**Product:** a driverless, floor-running unit that drives under a warehouse shelf ("pod"), lifts it and carries it to a picker.

**Who needs it, and why**
- We supply one large online retailer, which reopens the price every year. Its pickers now walk to the shelves.
- Volume: 15,000 units a year. Target cost: 3,500 US dollars each, with room to fall.

**Pods and site (fixed)**
- Pod: 1 m square, underside 335 mm above the floor, legs leaving 960 mm clear both ways.
- Codes on the floor and under each pod's middle mark positions.
- Charging dock: two sprung shoes touch the unit's underside, 184 mm apart across its travel; 58 V, 20 A.
- The service cradle takes units up to 700 mm wide.
- Indoors, 5 to 40 °C, cardboard dust. The floor rises or dips by up to 8 mm within a unit's length.

**Targets**
- Lift and carry 454 kg, with its centre up to 1.0 m above the floor and 50 mm off the middle.
- Pass under a pod with 30 mm to spare; raise it at least 40 mm off the floor.
- Full lift stroke within 6 s. The pod may turn by no more than 2° meanwhile, as its neighbours stand close.
- Travel at 1.3 m/s; turn on the spot under a pod.
- Stop a loaded unit within 1 m of travel when the emergency stop opens.
- At least 1.5 hours of loaded driving between charges, from a 48 V supply.
- Mass at most 160 kg.

**Safety and service**
- ISO 3691-4 for driverless trucks. A stop button within reach at each end.
- A dead unit must be easy to isolate and to push away.

The designer's answer:

## What the pod dictates

The pod's underside is at 335 mm, so I set the lowered table at 295 mm and the stroke at 90 mm. That crosses a 40 mm gap and raises the pod 50 mm.

With a unit of 145 kg, the loaded weight is (145 + 454) × 9.81 = 5.9 kN. Everything must turn inside 960 mm, so both ends are arcs about the lift axis, and the bumpers sweep an 870 mm circle.

## Lifting without turning the pod

| Choice | Taken | Rejected, and why |
|---|---|---|
| Lift | One large ball screw round the middle; the wheels spin the chassis against it | Scissor: 400 mm arms folded to 40 mm need 4,454 / tan 5.7° ≈ 45 kN. Four small screws: four nuts and a synchronising drive, in corners the batteries need |
| Wheel grip | Wheels linked to the casters, so they take a share of the load | Sprung wheels: stopping at 1.2 m/s² on a grip of 0.5 needs 599 × 1.2 / 0.5 = 1,438 N on them; the empty unit weighs only 1,422 N |
| Chassis | Aluminium casting, 10 mm floor | Steel floor of equal stiffness: 6.9 mm, about 11 kg more over 0.4 m², most of the mass margin |
| Battery | Lead-acid | Lithium is lighter, but the mass limit doesn't need it and the price aim speaks against it |

The screw's open bore lets one camera look up at the pod and another down at the floor.

The outer ring turns and rises; the inner one stands still. Three starts with a 45 mm lead give 90 mm in two turns. At 150°/s that takes 4.8 s, while the wheels, 265 mm from the axis, run at 0.69 m/s the other way.

There are 78 balls of 12 mm on a 305 mm circle. The races are gothic arches, and selected balls touch all four flanks so that the table can't rock. Both rings are hard-anodised 7075; in steel they would add about 15 kg, the whole mass margin. There is only one band of balls: the screw is 118 mm tall, 90 of it stroke, and a second band needs height that the lowered table doesn't leave.

## Keeping the wheels on the floor

A cast rocker carries both drive wheels and the rear caster, and pivots 180 mm behind the axle. A forged arm carries the front caster, and a link joins its tail to the rocker's nose. The body rests on the two pivots, 430 mm apart. Moments about them put 43 % of a centred load on the wheels, or 2.5 kN. Braking at 1.2 m/s² takes 719 N, a grip of about 0.3.

The rocker swings 2.2° each way between rubber buffers. Even with both casters swung inward, the wheels follow 11 mm up or down. In the hardest stop a caster sees about 3.1 kN; it is rated for 350 kg, or 3.4 kN. That leaves under a tenth for knocks from the floor, which have to be worked out.

## Motors, gears and brakes

One motor, one 25:1 right-angle gearbox and one brake type serve all three axes. That makes 45,000 of each a year, the strongest lever in the price talks.

| Axis | Needs | Has |
|---|---|---|
| Each wheel | (539 N for 0.9 m/s² + 118 N rolling) × 0.09 / 2 = 30 N m | held to 30; 46 rated, 75 peak |
| Wheel speed | 1.3 m/s on 180 mm tyres = 3,450 rpm at the motor | 4,000 rpm at 48 V, 3,500 rpm at 42 V |
| Lift | 4,454 × 0.045 / 2π = 32 N m, about 39 with friction | held to 60, 100 peak |
| Lift holding | 32 N m, as the screw runs back | brake: 1.3 × 25 × 5 = 162 N m |

The winding is sized for 42 V, at which the four batteries are empty. One for 3,500 rpm at 48 V would be too slow below 48 × 3,450 / 3,500 = 47.3 V. The faster one takes 4,000 / 3,500 = 1.14 times the current for the same torque, and the controller holds it to 1.3 m/s.

At their peak the wheel drives would push with 2 × 75 / 0.09 = 1,667 N, over twice what the brakes give, and could tip a tall pod. So the controller holds them to the brakes' deceleration. Software can fail, so a current limit in the wheel bridges' hardware also holds each motor to its brake's 1.3 N m, at about 11 A; the leads are sized for 16 A. That leaves 1.3 × 46 / 2 = 30 N m a wheel, and costs acceleration: a loaded unit gains speed at 0.9 m/s².

Failed software could also let the unit run too fast. On a full pack's 51 V it would reach 1.3 × 4,000 × 51 / (48 × 3,450) = 1.6 m/s, and need 1.6² / 2.4 = 1.07 m to stop. So a circuit on the power board, apart from its processor, counts the wheel encoders' pulses and opens the stop above 1.4 m/s, from where the brakes need 1.4² / 2.4 = 0.82 m.

The lift motor could give far more, but its pinion is nylon. At 100 N m the tooth force is 100 / 0.18 = 556 N, about 39 MPa at the tooth root. If the stop opens in mid-lift, the brake can raise that to about 64 MPa; unless nylon is shown to bear this at 40 °C, the gears must be wider. The pinion is tall, and the ring gear slides up it.

Each axle runs in two 6205 bearings. With 1.8 kN on the wheel, the outer one carries 1.8 × 95.3 / 52.8 = 3.2 kN, well inside its rating of about 14 kN.

## Pieces at 15,000 a year

| Pieces | Material | Process | What it asks of the shape |
|---|---|---|---|
| Chassis | A356 | sand-cast, milled | draft; raised seats for the cutter |
| Rocker, lift deck, drive housings, table | A356 | gravity die casting, machined | flat partings, few set-ups |
| Ring gear | A356 | gravity-die-cast ring, hobbed | teeth open at both faces |
| Ball nut, lift screw | 7075-T6 | turned, lapped, anodised, lapped | chamfers where the races run out |
| Pivot block | 6061-T6 | extruded, sawn, milled | one constant section |
| Axles, pins | C45 | turned; pins hardened and ground | plain diameters |
| Front arm | C45 | drop-forged, milled | parting in its middle plane |
| Wheel hubs, treads | cast iron, CR rubber | sand-cast; vulcanised on | rim finished before bonding |
| Shell, panels, guards | ABS | injection moulding | even walls, draft |
| End frames, battery straps | galvanised steel | stamped and bent | constant 3 mm sheet |
| Link plates | S355 | stamped, zinc-plated | plain outline, two holes |

## Power, stopping and dust

Four 12 V, 28 Ah batteries stand in the corners, leaving the middle to the gearmotors. Rolling at 2 % of the weight takes 118 N × 1.3 m/s = 153 W. At 60 % efficiency and with 60 W of electronics that is about 315 W, so half the 1.34 kWh lasts 2.1 hours.

The stop has two channels of opposite polarity, each with its own contact in both buttons and its own safety relay. Either relay cuts the motors and sets the brakes. These give 2 × 1.3 × 25 / 0.09 = 722 N, or 1.2 m/s², and stop the unit in 1.3² / 2.4 = 0.70 m after they engage.

Each end has an obstacle camera, a line laser and a switching rubber edge. The edge stands only 5 mm proud, so it switches on contact but can't absorb a full-speed impact. A pod also overhangs it by (1,000 − 870) / 2 = 65 mm, and its corners swing out beside the unit in a turn, so safety laser scanners must watch all round it and open both stop channels before anyone is touched. Their room, and fields that the pods' legs don't trip, have to be worked out, and their price weighs on the 3,500 dollars.

Two telescoping rings close the gap under the raised table. A pane in the table's middle and another in the floor keep dust off the cameras, and off the races from above. From the tub, which is open round the casters, it can still reach the races; they need wipers, which aren't in the model yet.

## Cables

Harnesses on the chassis floor are tied down while the tub is empty. Eleven harnesses are tied along the rims of the power board's heat plate. Only the wheel drives' leads flex, with the rocker. The three heavy plugs differ, so they can't be swapped.

## Building and servicing it

1. Fit the floor pane, charge contacts, switchgear and floor harnesses.
2. Build the rocker with pivot block, arm, casters and drives on the bench, and lower it in.
3. Build the lift on the bench, feeding the balls through three notches that the guides then close; bolt it in.
4. Add boards, end frames with panels, batteries, table and shell.

A number plate at each end snaps off. Behind the front one is the battery disconnect, behind the rear one a socket where 12 V frees the brakes of a dead unit.

## Check against the brief

| Target | Verdict |
|---|---|
| 3,500 dollars | Not costed, and has to be before release; served by the shared gearmotor, lead-acid batteries and moulded skin |
| 454 kg | Lift torque met: 39 N m of the 60 it is held to; race strength missed when a pod is about to tip (see below), race life to be tested |
| Centre 1.0 m up, 50 mm off | To be tested; a wheel unloads only at 0.43 × 265 × 599 / 454 = 150 mm to one side |
| 30 mm under the pod | Met on a level floor: 40 mm. Open where an 8 mm rise tilts the unit: about 30, with nothing for tolerances, so the table must sit lower |
| Raise 40 mm | Met on a level floor: 50 mm; what is left under the pod's legs where a dip tilts the unit has to be worked out |
| Stroke in 6 s | Met: 4.8 s, leaving 1.2 s for ramps |
| Pod turns 2° at most | To be tested; depends on wheel slip and control |
| 1.3 m/s | Met by the sum at 48 V: 4,000 rpm, and 3,450 are needed. At 42 V, 4,000 × 42 / 48 = 3,500 rpm leave 1 % for tyre squash and voltage drop, so the lowest usable voltage is still to be found; to be tested |
| Turn within 960 mm | Met: 870 mm |
| 700 mm wide | Met: 612 mm |
| Stop within 1 m | 0.70 m plus brake reaction, or 0.82 m plus reaction from the overspeed limit; to be tested |
| 1.5 hours | About 2.1 hours, less what starts, lifts, cold and ageing take, which must be added to the sum; to be tested |
| 160 kg | Met as drawn: 145 kg; the scanners, load sensors and stronger races may together add 15 at most |
| 8 mm floor | Met: the wheels follow 11 mm, and the charge runners, 12 mm up, clear the rise |
| Dock | Contacts and circuit met: 184 mm apart, 58 V, 20 A. Batteries open: 20 A is 0.7 of their 28 Ah, and 0.3 is usual, so they need a fast-charging type or a current limiter |
| Codes, dust, 5 to 40 °C | To be tested, dust once the races have wipers |
| ISO 3691-4 | Missed until the safety scanners are built in, then to be assessed; a stop button stands at each end |
| Isolate and push a dead unit | Isolating met, by the disconnect; pushing needs 12 V from outside to free the brakes, and its force is to be tested |

A weak spot I accept:
- Changing batteries means taking off the shell and table.

Weak spots I don't accept, the second as it could tip a pod onto someone:
- When a pod is about to tip, I estimate 844 MPa in the races, just above the 830 MPa at which they first yield. They need a closer fit to the balls or a harder metal.
- The casters stand on the centre line, so pods must be stowed evenly from side to side. The unit also needs load sensors at both drive wheels, so that it can compare them throughout the lift and set down a pod that is over 50 mm off. This need is missed: the sensors' kind and seats, their leads and sockets, and the difference that marks 50 mm have to be worked out.

The model below has neither these sensors nor the scanners yet, and the release waits for both, and for the stronger races.

design.py (build123d, millimetres) builds the pieces and their assembly, and ends with product, the parts list, where each made piece names the folder of its shop programs. Its other words: bodies: what moves as one, the first standing still; joins: how the copies of a body hold; joints: a tree, each at 0 in the pose drawn; stops: copies that meet at the end of a range; loops: pins that close a linkage; couples: gears, screws, belts and cables; followers: pushed along until they touch; rolls: how it runs on the floor; order: each copy with the way it comes from, and how far; show: about six seconds of the product at work; along: threaded on before the wire is fixed; carries: the load of its use; yearly: how many are made in a year; spec: the ratings, loads, sizes and flows of such a product; drives: what moves each axis; tools: tool points with their payload; unit: two parts of one bought reducer or screw; harnesses: wires and cables with their ends, holds and runs, cut to length. Part 1 of 4:

FILE: design.py
"""Shelf-lifting warehouse drive unit: two driven wheels, two twin casters and a ball-screw lift table, drawn with the table up."""

import functools
import math
from collections import namedtuple

from build123d import *


CUT, KEEP = Mode.SUBTRACT, Mode.INTERSECT
PITCH = {2: 0.4, 3: 0.5, 4: 0.7, 5: 0.8, 6: 1.0, 8: 1.25, 10: 1.5, 12: 1.0, 16: 2.0, 22: 1.0}  # M12 and M22 are the fine threads of sensors and buttons
CLEAR = {2: 2.4, 3: 3.4, 4: 4.5, 5: 5.5, 6: 6.6, 8: 9, 16: 16.5}

# Holes run square to the plane "on", from the level "top" to the level "bottom". kind: plain, tapped or reamed; sink: a countersink's mouth.
Holes = namedtuple("Holes", "at d top bottom kind sink blind on", defaults=("plain", 0, False, Plane.XY))


def slope(degrees):
    return math.tan(math.radians(degrees))


def polar(r, degrees):
    return r * math.cos(math.radians(degrees)), r * math.sin(math.radians(degrees))


def circle_of(count, r, first=0):
    return [polar(r, first + 360 * k / count) for k in range(count)]


def pair(x, y):
    return [(x, y), (x, -y)]


def four(x, y, about=(0, 0)):
    return [(about[0] + a * x, about[1] + b * y) for a in (1, -1) for b in (1, -1)]


def lean(z):
    return (z - UNDERSIDE) * slope(LEAN)


def half_width(x):
    return HALF_WIDTH - SIDE_BOW * (x / CORNER_X) ** 2


def radial(degrees):
    """An upright plane through the lift axis that faces outward at this bearing."""
    return Plane(origin=(0, 0, 0), x_dir=(*polar(1, degrees + 90), 0), z_dir=(*polar(1, degrees), 0))


# Body: the ends are arcs about the lift axis, and the sides bow a little
END_R, HALF_WIDTH, CORNER_X, CORNER_R, SIDE_BOW = 429, 306, 285, 30, 8
UNDERSIDE, SKIRT_TOP, TOP = 20, 100, 290
LEAN, CAST_DRAFT, SEAM, CAST_SEAM = 1, 2, 0.8, 2  # the seam is wider where the skirt's edge stays as cast
END_SHOULDER, MID_SHOULDER, CORNER_SHOULDER = (31, 34), (8, 10), (44, 66)  # each (wide, high)
SHOULDER_FLAT = 70  # the shoulder stays tight over this length each side of the middle
SKIRT_CURVE = ((81, UNDERSIDE), (121, 78), (178, SKIRT_TOP))
SHELL_WALL, TABLE_OPENING_R = 4, 291
SHELL_SCREW, DIMPLE_D, DIMPLE_DEPTH = (356, 153), 19, 3
LIP_R, LIP_TOP, LIP_CORNER_R, LIP_NOTCH, LIP_LEAN = 430, 40, 16, 4, 0.7
GROOVE_R, GROOVE_Z, GROOVE_HIGH, GROOVE_ANGLE, GROOVE_CUTTER = 424, 26, 9, 41.5, 40
BUMPER_R = 435  # the edge switches after 2 mm, and has 3 mm more before the lip
SLIT_Z, SLIT_HIGH, SLIT_CUTTER, SLIT_CENTRE = 61, 3, 80, 454
PEG_X, PEG_Z, PEG_NOTCH = 253, 108, 13  # a screw head in a notch of the shell's left side

# End panels
PANEL_WALL, PANEL_TOP, PANEL_CORNER_R = 3, 255, 38
LENS_BEARING, LENS_HALF, LENS_BOTTOM = 28, 81, 222
WINDOW_W, WINDOW_H, WINDOW_Z, WINDOW_R, WINDOW_BLEND = 144, 84, 180, 13, 1.5
RECESS_Y, RECESS_Z, RECESS_R, RECESS_DEPTH = (113, 250), (116, 180), 22, 2.5
FASCIA_SEAM, NUMBER_SEAM = 1.2, 3
SERVICE_Y, SERVICE_HIGH, SERVICE_FLOOR, SERVICE_AT = (-200, -120), 50, 364, -152  # the well behind the number plate
SNAP_Y, SNAP_Z, SNAP_WIDE, SNAP_THICK, SNAP_BARB = -180, 23, 14, 2, 0.7
TILT_Y, TILT_DEPTH = -221, 9  # a pocket behind the number plate's outer end
STOP_Y, STOP_Z, STOP_WELL, STOP_FLOOR, STOP_BLEND = 148, 148, (54, 47), 376, 2
WELL_BLEND, ROOT_BLEND = PANEL_WALL / 2, PANEL_WALL / 4  # round the wells' floors, and where walls meet
STOP_HOLE = 22.3  # IEC 60947-5-1
KEY_BEARING, KEY_STEP, KEY_D = 30.5, 2.5, 15
KEY_LEAD_Y = 215
PANEL_SCREWS, PANEL_POST_X, PANEL_PROP_Y = [(y, z) for y in (212, -212) for z in (112, 200)], 352.5, 100
LIGHT_BOARD, LIGHT_X, LIGHT_Z, LIGHT_SCREW = (124, 18), 406, 237, 56

# Chassis floor
FLOOR, PAD, SKIRT_WALL, WHEEL_BAY, GATE_FLAT = 30, 34, 9, 230, 429.2  # at the rocker's stop the tyres clear their bays by 12 mm
CASTER_OPENING, ARM_SLOT = 150, (108, 40)
UPSTAND_TOP, UPSTAND_INSET = SKIRT_TOP + 3.5, SHELL_WALL + 1  # backs the lower edges of shell and panels, and is milled with the skirt's top
RIB_Y, RIB_WIDE, RIB_TOPS = 48, 30, (46, 50)  # they are lower under the rocker
TOWER_X, TOWER_WIDE, DECK_BOLT_X, HEAD_BOLT_Y = (92, 140), 26, 104, 30
POSTS, POST_TOP = ((232, 70), (312, 104)), 137
VIEW_D, VIEW_TOP_D, CONE_WALL, PANE_D, PANE_THICK = 88, 60, 6, 152, 2
FLOOR_PANE_D, PANE_SEAT, PANE_SCREW_R = 112, 25, 51
CHARGE_AT, CHARGE_SCREW, CONTACT, CONTACT_SCREW = (-180, 92), 35, (48, 18, 3), 13  # the casters swivel between the dock's two shoes
RUNNER, RUNNER_RAMP, RUNNER_SOLE, RUNNER_WALL, SLEEVE_HOLE = (150, 26), 28, 12, 3, 16
SWITCH_AT, SWITCH_SCREW = (348, 140), 28
LASER_X, LASER_SCREW = 403, 22

# Wheel drives
WHEEL_D, WHEEL_W, TRACK, TREAD = 180, 50, 530, 20
AXLE_Z, WASHER_SINK, WASHER_POCKET = WHEEL_D / 2, 5, 34  # the end washer lies sunk in the hub, clear of the shell
GEARBOX_Y, GEARBOX, GEARBOX_DEEP, GEARBOX_NOSE, GEARBOX_BOLT, GEAR_RATIO = 158, 76, 78, 88, 29, 25
MOTOR_LONG, MOTOR_BOLT, MOTOR_LEAD, BRAKE_LONG, ENCODER_LONG, TAIL_SCREW = 115, 32, 32, 28, 18, 18
TAIL_D, TAIL_LONG, TAIL_HUB, HUB_SCREW_Z = 8, 40, 14, 3.4  # the motor's tail runs through the brake into the encoder's hub
BEARING_BORE, BEARING_D, BEARING_W, PILOT = 25, 52, 15, 4  # 6205
BEARINGS_AT, HOUSING_DEEP, HOUSING_NOSE, HOUSING_WALL, HOUSING_BOSS, HOUSING_FOOT = (4.2, 57), 70, 76, 14, 68, 47  # from the gearbox's face
HUB_FROM = BEARINGS_AT[1] + BEARING_W
WHEEL_MID = TRACK / 2 - GEARBOX_Y
HUB_TO = WHEEL_MID + WHEEL_W / 2 - WASHER_SINK
STUB_D, STUB_LONG, COLLAR_D, SHOULDER_D = 20, 76, 30, 45
STUB_KEY, HUB_KEY = (6, 6, 50, 3.5), (8, 7, 36, 4)  # DIN 6885 A: wide, high, long, depth in the shaft
STUB_KEY_AT, HUB_KEY_AT, PINION_KEY_AT = -38, 97, 68
FOOT_BOLT_Z, BOLT_ROWS = 13, (176, 214)

# Casters, rocker and front arm: the rocker carries both drive wheels and the rear caster, the arm carries the front caster, and a link joins the two.
# The body stands on their two pins, 430 mm apart, and at any load the wheels take 43 to 46 %.
# With 454 kg centred 1.2 m high it stays down to 1.9 m/s2 aft and 1.6 forward; the brakes give 1.23, and under a pod the controller asks no more of the drives
CASTER_X, CASTER_D, CASTER_TRAIL, CASTER_TOP, CASTER_PLATE, CASTER_STEM, CASTER_SEATS = 320, 65, 20, 90, 10, 35, (76, 48)
PIVOT_X, PIVOT_Z, PIVOT_D, BUSH_D, BUSH_LONG, BUSH_FLANGE, ROCKER_SWING = -180, 58, 20, 24, 25, 2, 2.2
ROCKER_Z, BEAM_X, BEAM_HALF, BEAM_SEAT, CHEEK_Y, CHEEK_SEAT = (60, 114), (52, 80), 228, 148, (48, 78), (-208, -78)
BLOCK_HALF, BLOCK_COLUMN, BLOCK_FOOT, BLOCK_SOLE, BLOCK_HEEL = 45.8, (-148, -112), (-198, -74), 12, 76
ARM_X, ARM_Z, ARM_HALF, ARM_HUB_R, ARM_TOP, ARM_NUT_SEAT, ARM_TAIL = 250, 76, 32, 21, 108, 40, (25, 47)  # its tail passes under the lift's motor
SADDLE, SADDLE_TOP, SADDLE_CHEEK, CHEEK_FOOT, ARM_PIN_HALF, PIN_FLAT, FLAT_FROM = 34, 72, ARM_HALF + BUSH_FLANGE + 0.2, ARM_Z - ARM_HUB_R - 2, 58, 7, 40
LINK_X, LINK_Z, LINK_Y, LINK_WIDE, LINK_SLEEVE_D, LINK_BUSH_D, EYE_R, EYE_HALF = 100, (58, 96), (15, 19), 26, 12, 16, 14, 14
BUFFER_X, BUFFER_D, BUFFER_HIGH, BUFFER_SEAT = 69, 20, 8, 42

# Lift, with the table down
BALL_CIRCLE_R, BALL_D, LEAD, STARTS, TURNS = 152.5, 12, 45, 3, 2
STROKE = LEAD * TURNS
# Lapped gothic-arch races: each flank is an arc of its own, and the balls are picked by size to touch all four, so that the table can't tilt.
# Under a pod that is about to tip they bear up to 61 degrees from the race's bottom; its edge lies at 68
RACE_R, RACE_OFFSET, ARCH_OFFSET, PASSAGE_R, NUT_GAP, SCREW_GAP = 6.2, 0.14, 0.11, 6.3, 1.5, 2.2
NUT_RACE_AT, SCREW_RACE_AT = BALL_CIRCLE_R + RACE_OFFSET, BALL_CIRCLE_R - RACE_OFFSET
COAT_ROOM = 0.03  # each race is this much deeper before its hard coat; the balls are drawn lying in the nut's
BALL_Z, RETURN_ANGLE, BALLS_A_START = 255, 9, 26
DECK_UNDER, DECK_TOP, DECK_R, DECK_WING = 132, 144, 180, (104, 228)
RELIEF_DEEP = 6  # the gearboxes and their motor flanges rise into the deck as the rocker swings
DECK_RELIEFS = [((-42, 40), (68, 182), RELIEF_DEEP), ((-102, -70), (76, 162), 2.5)]
NUT_BORE_R, NUT_WAIST_R, NUT_BAND, NUT_TOP, NUT_BOLT_R = 128, 142, 246, 278, 135
NOTCH_HALF, NOTCH_FOOT, GUIDE_BACK, GUIDE_FACE_R, GUIDE_WALL = 24, NUT_BAND - 1, 124, 154.2, 2.5
GUIDE_SCREWS = [(-11, 237), (11, 237)]
SCREW_R, SCREW_FOOT, SCREW_TOP, SCREW_BOLT_R = 169, 160, 278, 164
MODULE, GEAR_TEETH, PINION_TEETH, BACKLASH, PINION_BEARING = 3, 120, 24, 0.3, -33
GEAR_UNDER, GEAR_TOP, GEAR_BORE_R, LUG_R, LUG_HALF, LUG_HIGH = 148, 162, 155, 144, 12, 6
PINION_AT, PINION_Z = polar(MODULE * (GEAR_TEETH + PINION_TEETH) / 2, PINION_BEARING), (147, 254)
END_STOPS = ((-10, 153), (10, 239))  # bearing and height of two screw heads, which the ring gear's lug meets just past each end of the stroke
HOME_SWITCH_AT, CABLE_HOLE_AT, CABLE_HOLE = polar(168, -51), (-70, -24), 26
TABLE_R, TABLE_UNDER, TABLE_BORE_R, TABLE_HUB_R, TABLE_RIBS = 288, 283, 142, 177, 12
PAD_R, PAD_THICK, PAD_FIELDS = (219, 285), 5, 12
COVER_R, COVER_WALL, WELL_R, WELL_DEPTH, CUP_DEPTH = 190, 3, 82, 45, 5
LEDGE_R, LEDGE_Z = PANE_D / 2 - 6, TOP - WELL_DEPTH + 2.5  # the pane on this ledge shuts the well, and keeps dust off the races
GUARD_WALL, UPPER_GUARD, LOWER_GUARD, LOWER_GUARD_R = 2, (238, TABLE_UNDER), (226, 278), 284
UPPER_FLANGE_R, LOWER_FLANGE_R, GUARD_FOOT_R = 263, 277.5, 294  # raised, the lower guard's foot closes the slot from 3 mm under the shell
HANGER_R, HANGER_D, HANGER_LONG = 271, 10, 40
GUARD_RISE = TABLE_UNDER + STROKE - HANGER_LONG - LOWER_GUARD[1]
HOOD_R, HOOD_TOP, HOOD_WALL, HOOD_SCREW_R = 102, 216, 2.5, 111
IMAGE_BOARD, IMAGE_SCREW, IMAGE_Z, CAMERA_HIGH, CAMERA_FOOT, CAMERA_SCREW = (120, 110), 36, 174, 26, 6, 15

# Batteries, end frames and boards
BATTERY, BATTERY_AT, TERMINAL, MAT = (165, 125, 175), (193.5, 222.5), (62, -44), 2
BATTERY_TOP = FLOOR + MAT + BATTERY[2]
SHEET, STRAP_PAD, STRAP_GAP = 3, 6, 4  # the foam pad is squeezed by a third
STRAP_TOP = BATTERY_TOP + STRAP_GAP + SHEET
STRAP_Y, STRAP_W, STRAP_X, STRAP_FOOT, STRAP_SCREWS, REST_X = 215, 24, (108, 279), 25, (93, 294), 180
FRAME_X, FRAME_FOOT, FRAME_LEG, FRAME_BEAM, FRAME_EAR, FRAME_TAB = 331, 306, (175, 235), (186, 209), (137, 169), 367
FRAME_SCREWS, FRAME_TOP = ((316, 188), (316, 222)), TOP - DIMPLE_DEPTH - SHELL_WALL
SHELF_Z, SHELF_HALF, SHELF_END = 218, 122, 396
SENSOR_SCREWS, RADIO_SCREWS, AERIALS = pair(368, 32), [(366, -76), (366, -112)], [(350, -94), (382, -94)]
BOARD, END_BOARD, END_BOARD_X, END_BOARD_SCREW = 1.6, (54, 124), 367, (22, 57)
PLATE_X, PLATE_HALF, PLATE_THICK, PLATE_RIM = (-325, -201), 133, 3, 26
TIE_HOLE, TIE_HOLES_X, TIE_HOLES_Z = 3.4, range(-230, -311, -16), 18
POWER_BOARD, POWER_X, POWER_SCREWS = (120, 250), -263, [(x, y) for x in (-54, 54) for y in (-119, -40, 40, 119)]
THERMAL_PAD, THERMAL_PAD_AT, THERMAL_SQUEEZE = (34, 176), (POWER_X - 12, 23), 0.6
MOTOR_SOCKETS, SOCKET_PEGS = [(-42, y) for y in (-37, 23, 83)], [(-5.17, -6.03), (10.87, -6.03)]  # Mega-Fit, from pin 1
CHARGE_SOCKET, CHARGE_PEGS = (38, -114), pair(-6.03, 6.17)
MAIN_BOARD, MAIN_X, STANDOFF = (96, 222), 272, 8

# Hole patterns
DECK_BOLTS, BUFFER_AT, SADDLE_BOLTS = pair(DECK_BOLT_X, RIB_Y) + pair(-DECK_BOLT_X, HEAD_BOLT_Y), [(BUFFER_X, 0)], pair(ARM_X, RIB_Y)
BLOCK_DOWELS = [(BLOCK_COLUMN[0] - 11, 0), (BLOCK_FOOT[1] - 10, 0)]
BLOCK_BOLTS = [p for x, _ in BLOCK_DOWELS for p in pair(x, 32)]
BEAM_DOWELS = [(s * y, AXLE_Z) for s in (1, -1) for y in BOLT_ROWS]
BEAM_BOLTS = [(y, z + s * FOOT_BOLT_Z) for y, z in BEAM_DOWELS for s in (1, -1)]
FRAME_BOLTS = [p for at in FRAME_SCREWS for p in four(*at)]
SWITCH_SEATS = [SWITCH_AT, (-SWITCH_AT[0], -SWITCH_AT[1])]  # fuse, contactor
SWITCH_BOLTS = [(x + s * SWITCH_SCREW, y) for x, y in SWITCH_SEATS for s in (1, -1)]
CHARGE_BOLTS, CONTACT_POSTS = [[(x + s * u, y) for x, y in pair(*CHARGE_AT) for s in (1, -1)] for u in (CHARGE_SCREW, CONTACT_SCREW)]
PANE_SCREWS, HANGERS = circle_of(3, PANE_SCREW_R, 60), circle_of(6, HANGER_R, 15)
BUMPER_LEAD_BEARING = 9
BUMPER_LEADS = [Plane((*polar(GROOVE_R, a), GROOVE_Z + GROOVE_HIGH / 2), z_dir=(*polar(1, a), -slope(15))) for a in (BUMPER_LEAD_BEARING, BUMPER_LEAD_BEARING + 180)]
PEG_SEAT = Plane((PEG_X, half_width(PEG_X) - lean(SKIRT_TOP) - UPSTAND_INSET, PEG_Z), z_dir=(2 * SIDE_BOW * PEG_X / CORNER_X ** 2, 1, 0))
CHASSIS_CLAMPS = Holes(four(60, 195) + four(385, 75), CLEAR[5], FLOOR, UNDERSIDE)  # they hold the casting while it is milled, and drain the tub
LIP_NOTCHES = [Holes([(0, GROOVE_Z - 1.5)], LIP_NOTCH, LIP_R, GROOVE_R + 2, blind=True, on=radial(a)) for a in (0, 180)]
CHASSIS_HOLES = [
    Holes(BLOCK_BOLTS, 8, PAD, UNDERSIDE, "tapped"),
    Holes(BLOCK_DOWELS, 5.97, PAD, UNDERSIDE, "reamed"),
    Holes(DECK_BOLTS[:2], 8, DECK_UNDER, DECK_UNDER - 21, "tapped", blind=True),
    Holes(FRAME_BOLTS + four(STRAP_SCREWS[1], STRAP_Y), 6, PAD, UNDERSIDE, "tapped"),
    Holes(BUFFER_AT, 6, BUFFER_SEAT, BUFFER_SEAT - 12, "tapped", blind=True),
    Holes(PANE_SCREWS, 3, PANE_SEAT, PANE_SEAT + 7, "tapped", blind=True),
    Holes([p for at in POSTS for p in four(*at)], 4, POST_TOP, POST_TOP - 12, "tapped", blind=True),
    Holes(SADDLE_BOLTS, 8, SADDLE_TOP - 5, SADDLE_TOP - 27, "tapped", blind=True),
    Holes(SWITCH_BOLTS, 5, PAD, UNDERSIDE, "tapped"),
    Holes(CHARGE_BOLTS, 4, UNDERSIDE, FLOOR, "tapped"),
    Holes(CONTACT_POSTS, SLEEVE_HOLE, UNDERSIDE, FLOOR),
    Holes(four(LASER_X, LASER_SCREW), 4, PAD, UNDERSIDE, "tapped"),
    *LIP_NOTCHES,
    *[Holes([(0, 0)], 4, 1, -16, on=lead) for lead in BUMPER_LEADS],
    Holes([(0, 0)], 3, 0, -5, "tapped", on=PEG_SEAT),
]
HOUSING_FACE_HOLES = Holes(four(GEARBOX_BOLT, GEARBOX_BOLT), 8, 0, HOUSING_WALL, "tapped")
HOUSING_FOOT_HOLES = [
    Holes([(s * FOOT_BOLT_Z, y - GEARBOX_Y) for s in (1, -1) for y in BOLT_ROWS], 8, -BEAM_X[0], 19 - BEAM_X[0], "tapped", blind=True, on=Plane.YZ),
    Holes([(0, y - GEARBOX_Y) for y in BOLT_ROWS], 5.97, -BEAM_X[0], 14 - BEAM_X[0], "reamed", blind=True, on=Plane.YZ),
]
LIFT_GEARBOX_BOLTS = four(GEARBOX_BOLT, GEARBOX_BOLT, PINION_AT)
NUT_BOLTS, HOOD_SCREWS = circle_of(8, NUT_BOLT_R, 22.5), circle_of(4, HOOD_SCREW_R, 45)
NUT_DOWELS = circle_of(2, NUT_BOLT_R, 45)
NUT_CLAMPS = Holes(circle_of(STARTS, NUT_BOLT_R, 60), CLEAR[6], NUT_TOP, DECK_TOP)  # they hold the ring while it is notched
DECK_CLAMPS = Holes(four(24, 108) + four(24, 168), CLEAR[5], DECK_TOP, DECK_UNDER + RELIEF_DEEP)  # they hold the casting while it is faced
DECK_TOP_HOLES = Holes(DECK_BOLTS, CLEAR[8], DECK_TOP, DECK_UNDER, sink=18)
DECK_HOLES = [
    Holes(NUT_BOLTS, CLEAR[8], DECK_UNDER, DECK_TOP, sink=18),
    Holes(NUT_DOWELS, 5.97, DECK_UNDER, DECK_TOP, "reamed"),
    Holes(BUFFER_AT, 6, DECK_UNDER, DECK_TOP, "tapped"),
    Holes(LIFT_GEARBOX_BOLTS, 8, DECK_UNDER, DECK_TOP, "tapped"),
    Holes(four(STRAP_SCREWS[0], STRAP_Y), 6, DECK_UNDER, DECK_TOP, "tapped"),
    Holes(HOOD_SCREWS, 4, DECK_UNDER, DECK_TOP, "tapped"),
    Holes(four(IMAGE_SCREW, IMAGE_SCREW), 3, DECK_UNDER, DECK_TOP, "tapped"),
    Holes([HOME_SWITCH_AT], 12, DECK_UNDER, DECK_TOP, "tapped"),
]
NUT_FOOT_HOLES = [Holes(NUT_BOLTS, 8, DECK_TOP, DECK_TOP + 16, "tapped", blind=True),
                  Holes(NUT_DOWELS, 6.07, DECK_TOP, DECK_TOP + 15, "reamed", blind=True)]  # the hard coat narrows them by 0.04
GUIDE_BEARINGS = [360 * k / STARTS for k in range(STARTS)]
NUT_JIG_HOLES = [
    *[Holes(GUIDE_SCREWS, 3, NUT_WAIST_R, NUT_BORE_R - 2, "tapped", on=radial(a)) for a in GUIDE_BEARINGS],
    *[Holes([(0, z)], 8, NUT_WAIST_R, NUT_BORE_R - 1, "tapped", on=radial(a)) for a, z in END_STOPS],
]
SCREW_BOLTS, COVER_SCREWS = circle_of(9, SCREW_BOLT_R), circle_of(3, SCREW_BOLT_R, 20)
TABLE_SCREWS = circle_of(18, SCREW_BOLT_R, 10)  # the pod bears outside the screw's rim and pries them
SCREW_TOP_HOLES = Holes(TABLE_SCREWS, 5, SCREW_TOP, SCREW_TOP - 15, "tapped", blind=True)
GEAR_DOWEL = [polar(SCREW_BOLT_R, 20)]  # it sets the gear's stop lug to the screw's races
SCREW_FOOT_HOLES = [Holes(SCREW_BOLTS, 5, SCREW_FOOT, SCREW_FOOT + 15, "tapped", blind=True), Holes(GEAR_DOWEL, 4.2, SCREW_FOOT, SCREW_FOOT + 8, blind=True)]
GEAR_HOLES = [Holes(SCREW_BOLTS, CLEAR[5], GEAR_UNDER, SCREW_FOOT, sink=11.3), Holes(GEAR_DOWEL, 3.97, GEAR_UNDER, SCREW_FOOT, "reamed")]
TABLE_HOLES = [Holes(TABLE_SCREWS, CLEAR[5], TOP, SCREW_TOP, sink=11.3), Holes(COVER_SCREWS, 4, TOP - CUP_DEPTH, SCREW_TOP, "tapped"), Holes(HANGERS, 5, TOP, TABLE_UNDER, "tapped")]
ROCKER_CLAMPS = Holes(pair(BUFFER_X, 110) + pair(-262, 26), CLEAR[5], *ROCKER_Z)  # they hold the casting while it is milled
ROCKER_HOLES = [
    Holes([(-CASTER_X, 0)], CLEAR[16], CASTER_TOP, CASTER_TOP + CASTER_PLATE),
    Holes([(PIVOT_X, PIVOT_Z)], BUSH_D, CHEEK_Y[1], -CHEEK_Y[1], "reamed", on=Plane.XZ),
    Holes([(LINK_X, LINK_Z[1])], LINK_BUSH_D, EYE_HALF, -EYE_HALF, "reamed", on=Plane.XZ),
    Holes(BEAM_BOLTS, CLEAR[8], *BEAM_X[::-1], on=Plane.YZ),
    Holes(BEAM_DOWELS, 6.03, *BEAM_X[::-1], "reamed", on=Plane.YZ),
]
BLOCK_BORE = Holes([(PIVOT_X, PIVOT_Z)], PIVOT_D, BLOCK_HALF, -BLOCK_HALF, "reamed", on=Plane.XZ)
BLOCK_HEAD_HOLES = Holes(DECK_BOLTS[2:], 8, DECK_UNDER, DECK_UNDER - 21, "tapped", blind=True)
BLOCK_SOLE_HOLES = [Holes(BLOCK_BOLTS[:2], CLEAR[8], PAD, BLOCK_HEEL), Holes(BLOCK_BOLTS[2:], CLEAR[8], PAD, PAD + BLOCK_SOLE),
                    Holes(BLOCK_DOWELS, 6.03, PAD, PAD + BLOCK_SOLE + 1, "reamed", blind=True), Holes([(PIVOT_X, 0)], 8, PAD, PIVOT_Z - 8, "tapped")]
ARM_BORES = [Holes([(ARM_X, ARM_Z)], BUSH_D, ARM_HALF, -ARM_HALF, "reamed", on=Plane.XZ), Holes([(LINK_X, LINK_Z[0])], LINK_BUSH_D, EYE_HALF, -EYE_HALF, "reamed", on=Plane.XZ)]
ARM_STEM_HOLE = Holes([(CASTER_X, 0)], CLEAR[16], CASTER_TOP, ARM_TOP)
ARM_PIN_HOLES = Holes(pair(0, RIB_Y), CLEAR[8], PIN_FLAT, -PIVOT_D / 2, on=Plane.YZ)


# ---- Features: each adds to the part that is being built, or cuts it

def block(xs, ys, zs, r=0, draft=0, on=Plane.XY, mode=Mode.ADD):
    """A rectangle at the first level, extruded to the second and narrowing by its draft."""
    with BuildSketch(on.offset(zs[0])) as base:
        with Locations((sum(xs) / 2, sum(ys) / 2)):
            Rectangle(abs(xs[1] - xs[0]), abs(ys[1] - ys[0]))
        if r:
            fillet(base.vertices(), r)
    face = base.sketch.face()
    return extrude(face if zs[1] > zs[0] else -face, abs(zs[1] - zs[0]), taper=draft, mode=mode)


def boss(at, d, zs, draft=0, on=Plane.XY, mode=Mode.ADD):
    """Round bosses of diameter d at the first level, narrowing by their draft toward the second."""
    high, foot = abs(zs[1] - zs[0]), (Align.CENTER, Align.CENTER, Align.MIN)
    with Locations([on.location * Pos(x, y, zs[0]) * Rot(0 if zs[1] > zs[0] else 180, 0, 0) for x, y in at]):
        if draft:
            Cone(d / 2, d / 2 - high * slope(draft), high, align=foot, mode=mode)
        else:
            Cylinder(d / 2, high, align=foot, mode=mode)


def disc(d, zs, draft=0, on=Plane.XY, mode=Mode.ADD):
    boss([(0, 0)], d, zs, draft, on, mode)


def hexagon(across, zs, at=(0, 0), mode=Mode.ADD):
    with BuildSketch(Plane.XY.offset(zs[0])) as base:
        with Locations(at):
            RegularPolygon(across / 2, 6, major_radius=False)
    extrude(base.sketch, zs[1] - zs[0], mode=mode)


def figure(corners, on=Plane.XY):
    """A sketch of a polygon; a corner's third number rounds it."""
    with BuildSketch(on) as drawn:
        turn = sum(a[0] * b[1] - b[0] * a[1] for a, b in zip(corners, corners[1:] + corners[:1]))
        Polygon(*[c[:2] for c in (corners if turn > 0 else corners[::-1])], align=None)
        for x, y, r in (c for c in corners if len(c) > 2):
            fillet(drawn.vertices().sort_by_distance((x, y, 0))[0], r)
    return drawn.sketch


def turned(profile, angle=360, mode=Mode.ADD):
    """A profile of (radius, height) revolved about Z, evenly to both sides of +X."""
    x, y = polar(1, -angle / 2)
    return revolve(figure(profile, Plane(origin=(0, 0, 0), x_dir=(x, y, 0), z_dir=(y, -x, 0))), Axis.Z, angle, mode=mode)


def drilled(*patterns):
    for h in patterns:
        way = math.copysign(1, h.bottom - h.top)
        boss(h.at, h.d, (h.top, h.bottom), on=h.on, mode=CUT)
        if h.blind and h.kind == "tapped":
            boss(h.at, round(h.d - PITCH[h.d] + 0.01, 1), (h.bottom, h.bottom + way * 3 * PITCH[h.d]), on=h.on, mode=CUT)
        if h.sink:
            boss(h.at, h.sink, (h.top, h.top + way * (h.sink - h.d + 1) / 2), 45, h.on, CUT)


def folded(line, ys, thick=SHEET):
    """A strip of sheet between two values of y, bent along a middle line of (x, z), with an inside radius of its thickness."""
    with BuildSketch(Plane.XZ.offset(-max(ys))) as edge:
        with BuildLine() as middle:
            FilletPolyline(*line, radius=1.5 * thick)
        trace(middle.line, thick)
    extrude(edge.sketch, abs(ys[1] - ys[0]), dir=(0, -1, 0))


def gear_outline(teeth):
    """Involute teeth of 20 degrees, one of them on +X."""
    pitch_r = MODULE * teeth / 2
    base_r, root_r, tip_r = pitch_r * math.cos(math.radians(20)), pitch_r - 1.25 * MODULE, pitch_r + MODULE
    involute = lambda r: math.tan(math.acos(base_r / r)) - math.acos(base_r / r)
    half = lambda r: math.degrees((math.pi * MODULE - BACKLASH) / 4 / pitch_r + involute(pitch_r) - involute(max(r, base_r)))
    foot_r, step = max(base_r, root_r), 360 / teeth
    flank = (foot_r, (2 * foot_r + tip_r) / 3, tip_r)
    edges = []
    for a in (k * step for k in range(teeth)):
        for side in (1, -1):
            edges.append(Edge.make_three_point_arc(*[polar(r, a + side * half(r)) for r in flank]))
            if foot_r > root_r:
                edges.append(Edge.make_line(*[polar(r, a + side * half(r)) for r in (root_r, foot_r)]))
        edges.append(Edge.make_three_point_arc(*[polar(tip_r, a + s * half(tip_r)) for s in (-1, 0, 1)]))
        edges.append(Edge.make_three_point_arc(*[polar(root_r, a + b) for b in (half(root_r), step / 2, step - half(root_r))]))
    face = Face(Wire(edges))
    return face if face.normal_at().Z > 0 else -face


def keyseat(key, shaft_d, z):
    """A closed seat for a parallel key, on the +X side of a shaft."""
    wide, high, long, depth = key
    with BuildSketch(Plane.YZ.offset(shaft_d / 2 - depth)) as seat:
        with Locations((0, z)):
            SlotOverall(long, wide, rotation=90)
    extrude(seat.sketch, high, mode=CUT)


def keyway_top(key, bore):
    return bore / 2 + key[1] - key[3] + 0.3


def keyed_bore(key, bore, zs):
    disc(bore, zs, mode=CUT)
    block((0, keyway_top(key, bore)), (-key[0] / 2, key[0] / 2), zs, mode=CUT)


def span(size, middle=0):
    return middle - size / 2, middle + size / 2


# ---- Shell and end panels

def plan(z, end_r, side, corner_r):
    """The body's outline at one height: two side curves between the end arcs, with round corners."""
    (x, y), curve = side[-1], ThreePointArc if len(side) == 3 else Spline
    with BuildSketch(Plane.XY.offset(z)) as outline:
        with BuildLine():
            for s in (1, -1):
                curve([(u, s * v) for u, v in side])
                Polyline((s * x, y), (s * 2 * x, 0), (s * x, -y))
        make_face()
        with Locations(Rot(0, 0, 90)):
            Circle(end_r, mode=KEEP)
        fillet(outline.vertices(), corner_r)
    face = outline.sketch.face()
    return face if face.normal_at().Z > 0 else -face


def shell_section(z, inset):
    depth = TOP - inset - z
    fall = lambda wide, high: (wide - inset) * (1 - math.sqrt(1 - max(1 - depth / (high - inset), 0) ** 2))
    swell = lambda x: math.hypot(x, SHOULDER_FLAT) - SHOULDER_FLAT
    side = []
    for x in range(-330, 331, 66):
        shoulder = [a + (b - a) * swell(x) / swell(CORNER_X) for a, b in zip(MID_SHOULDER, CORNER_SHOULDER)]
        side.append((x, half_width(x) - lean(z) - inset - fall(*shoulder)))
    return plan(z, END_R - lean(z) - inset - fall(*END_SHOULDER), side, CORNER_R - inset)


@functools.cache
def skin(inset=0):
    """The solid body, or the room that lies so far inside it."""
    deep = CORNER_SHOULDER[1] + SHELL_WALL
    with BuildPart() as body:
        loft([shell_section(TOP - inset - deep * (1 + math.cos(math.radians(a))) / 2, inset) for a in range(0, 181, 9)])
        loft([shell_section(UNDERSIDE - inset, inset), shell_section(TOP - inset - deep, inset)], ruled=True)
    return body.part


def band(insets, zs, within=None):
    """The layer of the front's bowed wall between two depths and two heights, trimmed to another solid."""
    with BuildPart() as layer:
        turned([(END_R - lean(zs[k]) - insets[i], zs[k]) for i, k in ((0, 0), (0, 1), (1, 1), (1, 0))], 100)
        if within:
            add(within, mode=KEEP)
    return layer.part


def toward_lens(corners, side):
    """A prism through the front wall, square to the light bar on that side."""
    with BuildPart() as prism:
        extrude(figure([(side * c[0], *c[1:]) for c in corners], radial(side * LENS_BEARING).offset(END_R - 90)), 110)
    return prism.part


def panel_half(side, grow=0):
    edge, top, middle = LENS_HALF + grow, PANEL_TOP + grow, -END_R / 2
    return toward_lens([(middle, SKIRT_TOP - 10), (edge + 2.5, SKIRT_TOP - 10), (edge - 0.5, top, PANEL_CORNER_R + grow), (middle, top)], side)


def lens_field(side, grow=0):
    inner, bottom, top = -LENS_HALF - grow, LENS_BOTTOM - grow, PANEL_TOP + 8
    return toward_lens([(inner + 4, bottom, 26 + grow), (LENS_HALF + 10, bottom), (LENS_HALF + 10, top), (inner - 2, top)], side)


def skirt_side(top=0, curve=0):
    """A skirt's outline as seen from the side, grown along its top and along its curve."""
    (x0, z0), (x1, z1), (x2, z2) = SKIRT_CURVE
    with BuildSketch(Plane.XZ) as outline:
        with BuildLine():
            ThreePointArc((x0 - curve, z0), (x1 - 0.7 * curve, z1 + 0.7 * curve), (x2, z2 + top))
            Polyline((x2, z2 + top), (END_R + 20, z2 + top), (END_R + 20, 0), (x0 - curve, 0), (x0 - curve, z0))
        make_face()
    return outline.sketch


def shell_opening():
    """What one skirt and its panel take out of the shell."""
    with BuildPart() as opening:
        extrude(skirt_side(SEAM, CAST_SEAM), HALF_WIDTH + 10, both=True)
        add([panel_half(side, SEAM) for side in (1, -1)])
    return opening.part


def shell_outside():
    with BuildPart() as outside:
        add(skin())
        boss(four(*SHELL_SCREW), DIMPLE_D + 1, (TOP + 1, TOP - DIMPLE_DEPTH), 30, mode=CUT)
        boss(four(*SHELL_SCREW), 7.4, (TOP, FRAME_TOP), 2, mode=CUT)
        disc(2 * TABLE_OPENING_R + 1, (TOP + 1, TOP - SHELL_WALL), 5, mode=CUT)
    return outside.part


def shell_inside():
    with BuildPart() as inside:
        add(skin(SHELL_WALL))
        boss(four(*SHELL_SCREW), DIMPLE_D + 6, (TOP - SHELL_WALL + 1, FRAME_TOP), 30, mode=CUT)
    return inside.part


def shell_notch():
    (x0, x1), top = span(PEG_NOTCH, PEG_X), PEG_Z + PEG_NOTCH / 2
    with BuildPart() as notch:
        extrude(figure([(x0 - 0.3, SKIRT_TOP), (x1 + 0.3, SKIRT_TOP), (x1, top, 6), (x0, top, 6)], Plane.XZ.offset(-WHEEL_BAY)), 100, dir=(0, 1, 0))
    return notch.part


def make_shell():
    with BuildPart() as shell:
        add(shell_outside())
        add(shell_inside(), mode=CUT)
        opening = shell_opening()
        with PolarLocations(0, 2):
            add(opening, mode=CUT)
        add(shell_notch(), mode=CUT)
    return shell.part


def recess_field(side, grow=0):
    """The field of the number plate (right) or of the controls (left)."""
    (y0, y1), (z0, z1) = (RECESS_Y[0] - grow - 0.5, RECESS_Y[1] + grow + 1.5), (RECESS_Z[0] - grow - 1, RECESS_Z[1] + grow + 1)
    corners = [(side * y0, z0, max(4 + grow, 2.5)), (side * y1, z0, max(4 + grow, 2.5)), (side * y1, z1, RECESS_R + grow), (side * y0, z1, RECESS_R + grow)]
    with BuildPart() as field:
        extrude(-figure(corners, Plane.YZ.offset(END_R)).face(), 100, taper=1)
    return field.part


def stop_well(grow=0):
    with BuildPart() as well:
        block(span(STOP_WELL[0] + 4 + 2 * grow, STOP_Y), span(STOP_WELL[1] + 4 + 2 * grow, STOP_Z), (END_R, STOP_FLOOR - grow), 13 + grow, 4, Plane.YZ)
        fillet(well.edges().group_by(Axis.X)[0], WELL_BLEND + grow / 2)
    return well.part


def service_well(grow=0):
    """The room behind the number plate: for the battery disconnect in front, for the brake release socket at the rear."""
    with BuildPart() as well:
        block((SERVICE_Y[0] - 1 - grow, SERVICE_Y[1] + 1 + grow), span(SERVICE_HIGH + 2.5 + 2 * grow, STOP_Z), (END_R, SERVICE_FLOOR - grow), 13 + grow, 1, Plane.YZ)
        fillet(well.edges().group_by(Axis.X)[0], WELL_BLEND + grow / 2)
    return well.part


def tilt_pocket(grow=0):
    (y0, y1), (z0, z1) = (TILT_Y + 1 + grow, 0.5 - RECESS_Y[1] - grow), (RECESS_Z[0] + 1 - grow, RECESS_Z[1] - 1 + grow)
    corners = [(y0, z0, 4 + grow), (y1, z0, 4 + grow), (y1, z1, RECESS_R - 2 + grow), (y0, z1, 4 + grow)]
    with BuildPart() as pocket:
        extrude(-figure(corners, Plane.YZ.offset(END_R)).face(), 105, taper=1)
    return pocket.part


def window_opening(grow=0):
    with BuildPart() as opening:
        block(span(WINDOW_W + 2 * grow), span(WINDOW_H + 2 * grow, WINDOW_Z), (END_R, END_R - 20), WINDOW_R + grow, 2, Plane.YZ)
    return opening.part


def sunk(depths, field):
    """A hollow in the panel's face, rounded along its floor."""
    with BuildPart() as hollow:
        add(band(depths, (SKIRT_TOP, TOP), field))
        fillet(hollow.faces().sort_by(lambda face: face.normal_at().X)[0].edges(), ROOT_BLEND)
    return hollow.part


def panel_hollows():
    """What is sunk into the panel's face: the number plate's field with its pocket, the seam round the controls, and the two wells."""
    return [sunk((-2, RECESS_DEPTH), recess_field(-1)), sunk((1, RECESS_DEPTH + TILT_DEPTH), tilt_pocket()),
            band((-2, 1), (SKIRT_TOP, TOP), recess_field(1) - recess_field(1, -FASCIA_SEAM)), stop_well(), service_well()]


def make_end_panel():
    heights = (SKIRT_TOP + SEAM, TOP)
    with BuildPart() as posts:
        props = [(s * PANEL_PROP_Y, SHELF_Z - SHEET / 2) for s in (1, -1)]  # they meet the shelf's edge when the panel is pushed
        for at, x in ((PANEL_SCREWS, PANEL_POST_X), (props, SHELF_END + 0.6)):
            boss(at, 8.4, (x, END_R), -0.7, Plane.YZ)
            boss(at, 3.6, (x, END_R), 0.5, Plane.YZ, CUT)
    with BuildPart() as panel:
        add(band((0, PANEL_WALL), heights, panel_half(1) + panel_half(-1)))
        for side in (1, -1):
            add(lens_field(side, 0.3), mode=CUT)
        for depths, behind in (((1, PANEL_WALL + RECESS_DEPTH), recess_field(-1, PANEL_WALL)), ((4, PANEL_WALL + RECESS_DEPTH + TILT_DEPTH), tilt_pocket(PANEL_WALL)),
                               ((2, 110), stop_well(PANEL_WALL)), ((2, 110), service_well(PANEL_WALL))):
            add(band(depths, heights, behind))
            fillet(panel.edges(Select.NEW), ROOT_BLEND)
        add(band((2, 110), heights, posts.part))
        for hollow in panel_hollows():
            add(hollow, mode=CUT)
        add(window_opening(), mode=CUT)
        for y, z, r in ((0, WINDOW_Z, WINDOW_BLEND), (STOP_Y, STOP_Z, STOP_BLEND)):
            mouths = ShapeList(wire for face in panel.faces() for wire in face.inner_wires() if math.dist(tuple(wire.bounding_box().center())[1:], (y, z)) < 2)
            fillet(max(mouths, key=lambda wire: wire.bounding_box().max.X).edges(), r)
        boss([(STOP_Y, STOP_Z)], STOP_HOLE, (STOP_FLOOR - PANEL_WALL, STOP_FLOOR), on=Plane.YZ, mode=CUT)
        # Holes for the keypad's lead, the disconnect and the number plate's catches
        boss([(KEY_LEAD_Y, STOP_Z)], 14, (FRAME_X + 20, STOP_FLOOR), 1, Plane.YZ, CUT)
        boss([(SERVICE_AT, STOP_Z)], STOP_HOLE, (SERVICE_FLOOR - PANEL_WALL, SERVICE_FLOOR), on=Plane.YZ, mode=CUT)
        for s in (1, -1):
            block(span(SNAP_WIDE + 1.2, SNAP_Y), (STOP_Z + s * (SNAP_Z - 4.5), STOP_Z + s * (SNAP_Z + 0.1)), (SERVICE_FLOOR - PANEL_WALL, SERVICE_FLOOR), on=Plane.YZ, mode=CUT)
    return panel.part


def make_number_plate():
    """A finger's 20 N on its outer end tip it over the pocket's edge: the barbs, which slope 30 degrees both ways, let go, and the inner end stands 25 mm out."""
    catch, heights = SERVICE_FLOOR - PANEL_WALL, (SKIRT_TOP, TOP)
    with BuildPart() as arms:
        for s in (1, -1):
            block(span(SNAP_WIDE, SNAP_Y), (STOP_Z + s * (SNAP_Z - SNAP_THICK), STOP_Z + s * SNAP_Z), (catch - 5, END_R), draft=-0.6, on=Plane.YZ)
            barb = [(catch + x, STOP_Z + s * (SNAP_Z + z)) for x, z in ((1.9, -1), (-1.2, SNAP_BARB + 0.1), (-1.7, SNAP_BARB + 0.1), (-4.8, -1))]
            extrude(figure(barb, Plane.XZ.offset(-SNAP_Y)), SNAP_WIDE / 2 - 1, both=True)
    with BuildPart() as plate:
        add(band((0, RECESS_DEPTH), heights, recess_field(-1, -NUMBER_SEAM)))
        disc(2 * (END_R - lean(STOP_Z + SNAP_Z - 3) - RECESS_DEPTH), heights, mode=CUT)  # upright where the upper barb's slide runs
        add(band((1, 110), heights, arms.part))
    return plate.part


def light_lens(side):
    """A light bar facing +X, with a flange that is bonded behind the panel and two posts for its board."""
    to_x = Rot(0, 0, -side * LENS_BEARING)
    with BuildPart() as posts:
        boss([(s * LIGHT_SCREW, LIGHT_Z) for s in (1, -1)], 6, (LIGHT_X, END_R), -1, Plane.YZ)
    with BuildPart() as lens:
        add(to_x * band((PANEL_WALL, PANEL_WALL + 1.5), (SKIRT_TOP, PANEL_TOP - 2), lens_field(side, 6)))
        add(to_x * lens_field(side, -2), mode=CUT)
        add(to_x * band((0, PANEL_WALL), (SKIRT_TOP, TOP), lens_field(side)))
        add(to_x * panel_half(side), mode=KEEP)
        add(band((2, 60), (SKIRT_TOP, TOP), posts.part))
        boss([(s * LIGHT_SCREW, LIGHT_Z) for s in (1, -1)], 2.5, (LIGHT_X, LIGHT_X + 12), 0.5, Plane.YZ, CUT)
    return lens.part


def make_left_lens():
    return light_lens(1)


def make_right_lens():
    return light_lens(-1)


def make_sensor_window():
    with BuildPart() as window:
        block(span(WINDOW_W + 15), span(WINDOW_H + 15, WINDOW_Z), (END_R, END_R - 25), WINDOW_R + 7, 0.7, Plane.YZ)
        add(band((PANEL_WALL, PANEL_WALL + 2), (SKIRT_TOP, TOP)), mode=KEEP)
    return window.part


# ---- Chassis, rocker and front arm

def skirt_plan(z, inset=0, end_r=END_R, corner_r=CORNER_R):
    side = [(x, half_width(x) - inset) for x in (-330, 0, 330)]
    return plan(z, end_r - inset, side, corner_r - inset)


def chassis_pads():
    """The milled seats on the floor, as (middle, length, width)."""
    return ([(p, 48, 60) for p in four(FRAME_FOOT, sum(FRAME_LEG) / 2)] + [(p, 72, 36) for p in SWITCH_SEATS] + [((s * LASER_X, 0), 16, 60) for s in (1, -1)]
            + [((sum(BLOCK_FOOT) / 2, 0), BLOCK_FOOT[1] - BLOCK_FOOT[0] + 4, 2 * BLOCK_HALF + 2)])


def camera_view():
    """The room in the floor camera's cone, with the recess for its pane."""
    recess_r = FLOOR_PANE_D / 2 + 2
    with BuildPart() as view:
        turned([(0, UNDERSIDE), (recess_r + 0.5, UNDERSIDE), (recess_r, PANE_SEAT), (VIEW_D / 2, PANE_SEAT), (VIEW_TOP_D / 2, DECK_UNDER), (VIEW_TOP_D / 2 - 1, DECK_TOP), (0, DECK_TOP)])
    return view.part

def chassis_casting(stock=0):
    """The tub with its skirts, ribs, towers, camera cone and saddles; stock is what the mill takes off its seats."""
    with BuildPart() as room:
        loft([skirt_plan(z, lean(SKIRT_TOP) + SKIRT_WALL + (SKIRT_TOP - z) * slope(1.5)) for z in (FLOOR, POST_TOP)], ruled=True)
        fillet(room.edges().group_by(Axis.Z)[0], 3)
    with BuildPart() as bay:
        block(span(2 * SKIRT_CURVE[2][0]), (WHEEL_BAY, HALF_WIDTH + 10), (UNDERSIDE - 5, SKIRT_TOP + 5))
        extrude(figure([(WHEEL_BAY, FLOOR + 2), (WHEEL_BAY, 0), (WHEEL_BAY + 1.5, 0)], Plane.YZ), END_R, both=True, mode=CUT)
        for outline in (skirt_side(), Rot(0, 0, 180) * skirt_side()):
            extrude(outline, END_R, both=True, mode=CUT)
    with BuildPart() as upstand:
        top, start = PEG_Z + 6, SKIRT_CURVE[2][0] + 2
        loft([skirt_plan(z, lean(SKIRT_TOP) + UPSTAND_INSET - more) for z, more in ((SKIRT_TOP, 1.2 * stock), (top + 1, stock))], ruled=True)
        lug = [(PEG_X + 10, UPSTAND_TOP), (PEG_X + 7, top), (PEG_X - 7, top), (PEG_X - 10, UPSTAND_TOP)]
        for side, crest in ((1, lug), (-1, [])):
            over = [(-start, SKIRT_TOP), (-start - 1, UPSTAND_TOP), (-END_R, UPSTAND_TOP), (-END_R, TOP), (END_R, TOP), (END_R, UPSTAND_TOP), *crest, (start + 1, UPSTAND_TOP), (start, SKIRT_TOP)]
            extrude(figure(over, Plane.XZ), END_R, dir=(0, side, 0), mode=CUT)
    with BuildPart() as tub:
        loft([skirt_plan(z, lean(z)) for z in (UNDERSIDE, SKIRT_TOP + stock)], ruled=True)
        # The lip that carries the bumper edge
        loft([skirt_plan(z, inset, LIP_R + 0.5, LIP_CORNER_R) for z, inset in ((UNDERSIDE, 0.5), (LIP_TOP, 0.5 + LIP_LEAN), (LIP_TOP + 12, 12))], ruled=True)
        add(upstand.part)
        add(room.part, mode=CUT)
        with PolarLocations(0, 2):
            add(bay.part, mode=CUT)
        # Ribs lead the load from the lift deck's two towers to the saddles of the front arm's pin
        for y in (RIB_Y, -RIB_Y):
            block((0, TOWER_X[1] - 10), span(RIB_WIDE - 1, y), (FLOOR, RIB_TOPS[0]), 3, CAST_DRAFT)
            block((TOWER_X[0] + 6, ARM_X), span(RIB_WIDE, y), (FLOOR, RIB_TOPS[1]), 3, CAST_DRAFT)
            block(TOWER_X, span(TOWER_WIDE, y), (FLOOR, DECK_UNDER + stock), 5, 1.2)
            block(span(SADDLE, ARM_X), span(SADDLE, y), (FLOOR, SADDLE_TOP), 5, CAST_DRAFT)
        # The cone that shuts the floor camera off from the dust in the tub
        collar_r, cone_r = FLOOR_PANE_D / 2 + 9, VIEW_TOP_D / 2 + CONE_WALL
        turned([(0, FLOOR), (collar_r, FLOOR), (collar_r - 2, PAD + 3, 2), (VIEW_D / 2 + CONE_WALL - 2, PAD + 3, 3), (cone_r - stock / 8, DECK_UNDER + stock), (0, DECK_UNDER + stock)])
        # Battery kerbs, seats and board posts
        for x, y in four(BATTERY_AT[0], BATTERY_AT[1] - BATTERY[1] / 2 - 5):
            block(span(120, x), span(8, y), (FLOOR, FLOOR + 12), 3, CAST_DRAFT)
        for (x, y), long, wide in chassis_pads():
            block(span(long, x), span(wide, y), (FLOOR, PAD + stock), 5, 5)
        boss(BUFFER_AT, BUFFER_D + 4, (FLOOR, BUFFER_SEAT + stock), 5)
        boss([p for at in POSTS for p in four(*at)], 20, (FLOOR, POST_TOP + stock), 1.5)
        # Openings for the casters, the front arm and the floor camera
        for s in (1, -1):
            boss([(s * CASTER_X, 0)], CASTER_OPENING, (SADDLE_TOP, UNDERSIDE), CAST_DRAFT, mode=CUT)
        block((ARM_SLOT[0], CASTER_X), span(ARM_SLOT[1]), (FLOOR, UNDERSIDE), 8, CAST_DRAFT, mode=CUT)
        add(camera_view(), mode=CUT)
    return tub.part


def make_chassis():
    with BuildPart() as chassis:
        add(chassis_casting())
        with BuildSketch(Plane.XY.offset(GROOVE_Z)):
            with PolarLocations(0, 2):
                SlotArc(Edge.make_three_point_arc(*[polar(GROOVE_R + GROOVE_CUTTER / 2, s * GROOVE_ANGLE) for s in (-1, 0, 1)]), GROOVE_CUTTER)
        extrude(amount=GROOVE_HIGH, mode=CUT)
        boss([(s * SLIT_CENTRE, 0) for s in (1, -1)], SLIT_CUTTER, (SLIT_Z, SLIT_Z + SLIT_HIGH), mode=CUT)
        block((GATE_FLAT, BUMPER_R), span(80), (UNDERSIDE, LIP_TOP + 2), mode=CUT)  # where the gate is milled off
        # The saddles' seat for the pin, and their cheeks for the bushes' flanges
        boss([(ARM_X, ARM_Z)], PIVOT_D, span(2 * ARM_PIN_HALF), on=Plane.XZ, mode=CUT)
        with Locations([(x, y, ARM_Z) for x, y in pair(ARM_X, ARM_PIN_HALF)]):
            Sphere(PIVOT_D / 2, rotation=(90, 0, 0), mode=CUT)
        block(span(SADDLE, ARM_X), span(2 * SADDLE_CHEEK), (CHEEK_FOOT, SADDLE_TOP), mode=CUT)
        drilled(CHASSIS_CLAMPS, *CHASSIS_HOLES)
        for notch in LIP_NOTCHES:
            boss(notch.at, notch.d, (notch.bottom, notch.bottom - 0.29 * notch.d), 59, notch.on, CUT)
    return chassis.part


def rocker_casting():
    """A closed frame round the camera cone and the pivot block, with the drives' beam and the link's nose in front and the caster's tail behind."""
    (under, top), (back, front), nose, tail, low = ROCKER_Z, (BEAM_X[0] - 3, BEAM_X[1] + 3), LINK_X + EYE_R + 2, -CASTER_X - 43, PIVOT_Z - 22
    outside = [(nose, EYE_HALF, 3), (front, EYE_HALF, 2), (front, BEAM_HALF, 4), (back, BEAM_HALF, 4), (back, 70, 8), (-58, 70, 30), (-80, CHEEK_Y[1], 30),
               (PIVOT_X - 22, CHEEK_Y[1], 16), (PIVOT_X - 48, 50, 30), (tail, 42, 36)]
    window = [(back, 52, 18), (-86, 52, 12), (-100, CHEEK_Y[0] - 3.5, 12), (CHEEK_SEAT[0] - 4, CHEEK_Y[0] - 3.5, 12)]
    side = [(nose + 5, LINK_Z[1] - EYE_R - 4), (front + 0.5, LINK_Z[1] - EYE_R - 4), (front - 0.5, under), (PIVOT_X + 42, under, 20), (PIVOT_X + 14, low, 20), (PIVOT_X - 14, low, 20),
            (PIVOT_X - 60, CASTER_TOP - 1.5, 20), (tail - 5, CASTER_TOP - 1.5), (tail - 5, 0), (nose + 5, 0)]
    whole = lambda half: figure(half + [(x, -y, r) for x, y, r in half[::-1]], Plane.XY.offset(top)).face()
    with BuildPart() as rocker:
        extrude(-whole(outside), top - low + 1, taper=1.5)
        extrude(-whole(window), top - low + 1, taper=-1.5, mode=CUT)
        extrude(figure(side, Plane.XZ), HALF_WIDTH, both=True, mode=CUT)
        boss([(-CASTER_X, 0)], CASTER_SEATS[1], (top, CASTER_TOP + CASTER_PLATE), 5, mode=CUT)
    return rocker.part


def make_rocker():
    with BuildPart() as rocker:
        add(rocker_casting())
        for s in (1, -1):
            for xs in ((BEAM_X[0] - 20, BEAM_X[0]), (BEAM_X[1], BEAM_X[1] + 20)):
                block(xs, (s * BEAM_SEAT, s * HALF_WIDTH), (0, TOP), 8, mode=CUT)
        block(CHEEK_SEAT, span(2 * CHEEK_Y[0]), (0, TOP), 8, mode=CUT)
        boss([(-CASTER_X, 0)], CASTER_SEATS[0], (CASTER_TOP, 0), mode=CUT)
        drilled(ROCKER_CLAMPS, *ROCKER_HOLES)
    return rocker.part


def block_section(stock=0):
    """The pivot block's extruded section: a foot on the chassis with a thick heel for the pin, a column, and a head under the lift deck."""
    (heel, toe), (back, front), nose, foot = BLOCK_FOOT, BLOCK_COLUMN, 11 - DECK_BOLT_X, PAD + BLOCK_SOLE
    return figure([(heel, PAD - stock), (toe, PAD - stock), (toe, foot, 2), (front, foot, 10), (front, DECK_UNDER - 42, 10), (nose, DECK_UNDER - 24, 6),
                   (nose, DECK_UNDER + stock), (back, DECK_UNDER + stock), (back, BLOCK_HEEL, 4), (heel, BLOCK_HEEL, 10)], Plane.XZ)


def make_pivot_block():
    with BuildPart() as pivot:
        extrude(block_section(), BLOCK_HALF, both=True)
        drilled(BLOCK_BORE, BLOCK_HEAD_HOLES, *BLOCK_SOLE_HOLES)
    return pivot.part


BUSH_R = (BUSH_D + 0.045) / 2  # s7 in the rocker's H7 bore
PIN_R, PIN_HALF, PIN_NECK_R, PIN_NECK = PIVOT_D / 2 - 0.02, CHEEK_Y[1] - 3, 9, 9  # the set screw bears in the neck


def make_pivot_pin():
    end = [(PIN_NECK_R, PIN_NECK / 2), (PIN_R, PIN_NECK / 2), (PIN_R, PIN_HALF - 1), (PIN_R - 1, PIN_HALF), (0, PIN_HALF)]
    with BuildPart() as pin:
        turned(end + [(x, -z) for x, z in end[::-1]])
    return pin.part


def arm_forging(stock=0):
    """A hub with the caster's plate ahead of it, and a tail that ends in the link's eye; it is parted in its middle plane."""
    (low, high), (eye_under, eye_top), (back, front), plate = ARM_TAIL, span(2 * EYE_R, LINK_Z[0]), span(2 * ARM_HUB_R, ARM_X), CASTER_TOP - 4
    tail = [(LINK_X - EYE_R, eye_top, 13), (LINK_X + EYE_R, eye_top, 20), (150, high, 20), (206, high, 20), (ARM_X - 6, ARM_Z + 9, 5), (ARM_X + 16, ARM_Z - 10, 5),
            (232, low, 20), (138, low, 20), (LINK_X + 8, eye_under, 20), (LINK_X - EYE_R, eye_under, 13)]
    head = [(back, ARM_TOP, 20), (CASTER_X + 37, ARM_TOP, 6), (CASTER_X + 37, plate, 6), (front, plate, 6), (front, ARM_Z - ARM_HUB_R, 20), (back, ARM_Z - ARM_HUB_R, 20)]
    with BuildPart() as arm:
        for outline, half in ((tail, EYE_HALF), (head, ARM_HALF + 1)):
            with BuildPart() as limb:
                extrude(figure(outline, Plane.XZ), half, both=True, taper=5)
                sides = limb.edges().group_by(Axis.Y)
                fillet(sides[0] + sides[-1], 2.5)
        block((0, END_R), span(2 * (ARM_HALF + stock)), (0, TOP), mode=KEEP)
    return arm.part


def make_front_arm():
    with BuildPart() as arm:
        add(arm_forging())
        boss([(CASTER_X, 0)], CASTER_SEATS[0], (CASTER_TOP, ARM_Z), mode=CUT)
        boss([(CASTER_X, 0)], ARM_NUT_SEAT, (CASTER_TOP + CASTER_PLATE, ARM_TOP), mode=CUT)
        drilled(*ARM_BORES, ARM_STEM_HOLE)
    return arm.part


def make_arm_pin():
    """It is bolted into the chassis's saddles through a flat at each end."""
    end = [(PIN_R, ARM_PIN_HALF - 1), (PIN_R - 1, ARM_PIN_HALF), (0, ARM_PIN_HALF)]
    with BuildPart() as pin:
        turned(end + [(x, -z) for x, z in end[::-1]])
        for s in (1, -1):
            block((PIN_FLAT, PIVOT_D), span(PIVOT_D), (s * FLAT_FROM, s * ARM_PIN_HALF), mode=CUT)
        drilled(ARM_PIN_HOLES)
    return pin.part


LINK_LONG, LINK_HOLE = LINK_Z[1] - LINK_Z[0], 8.4
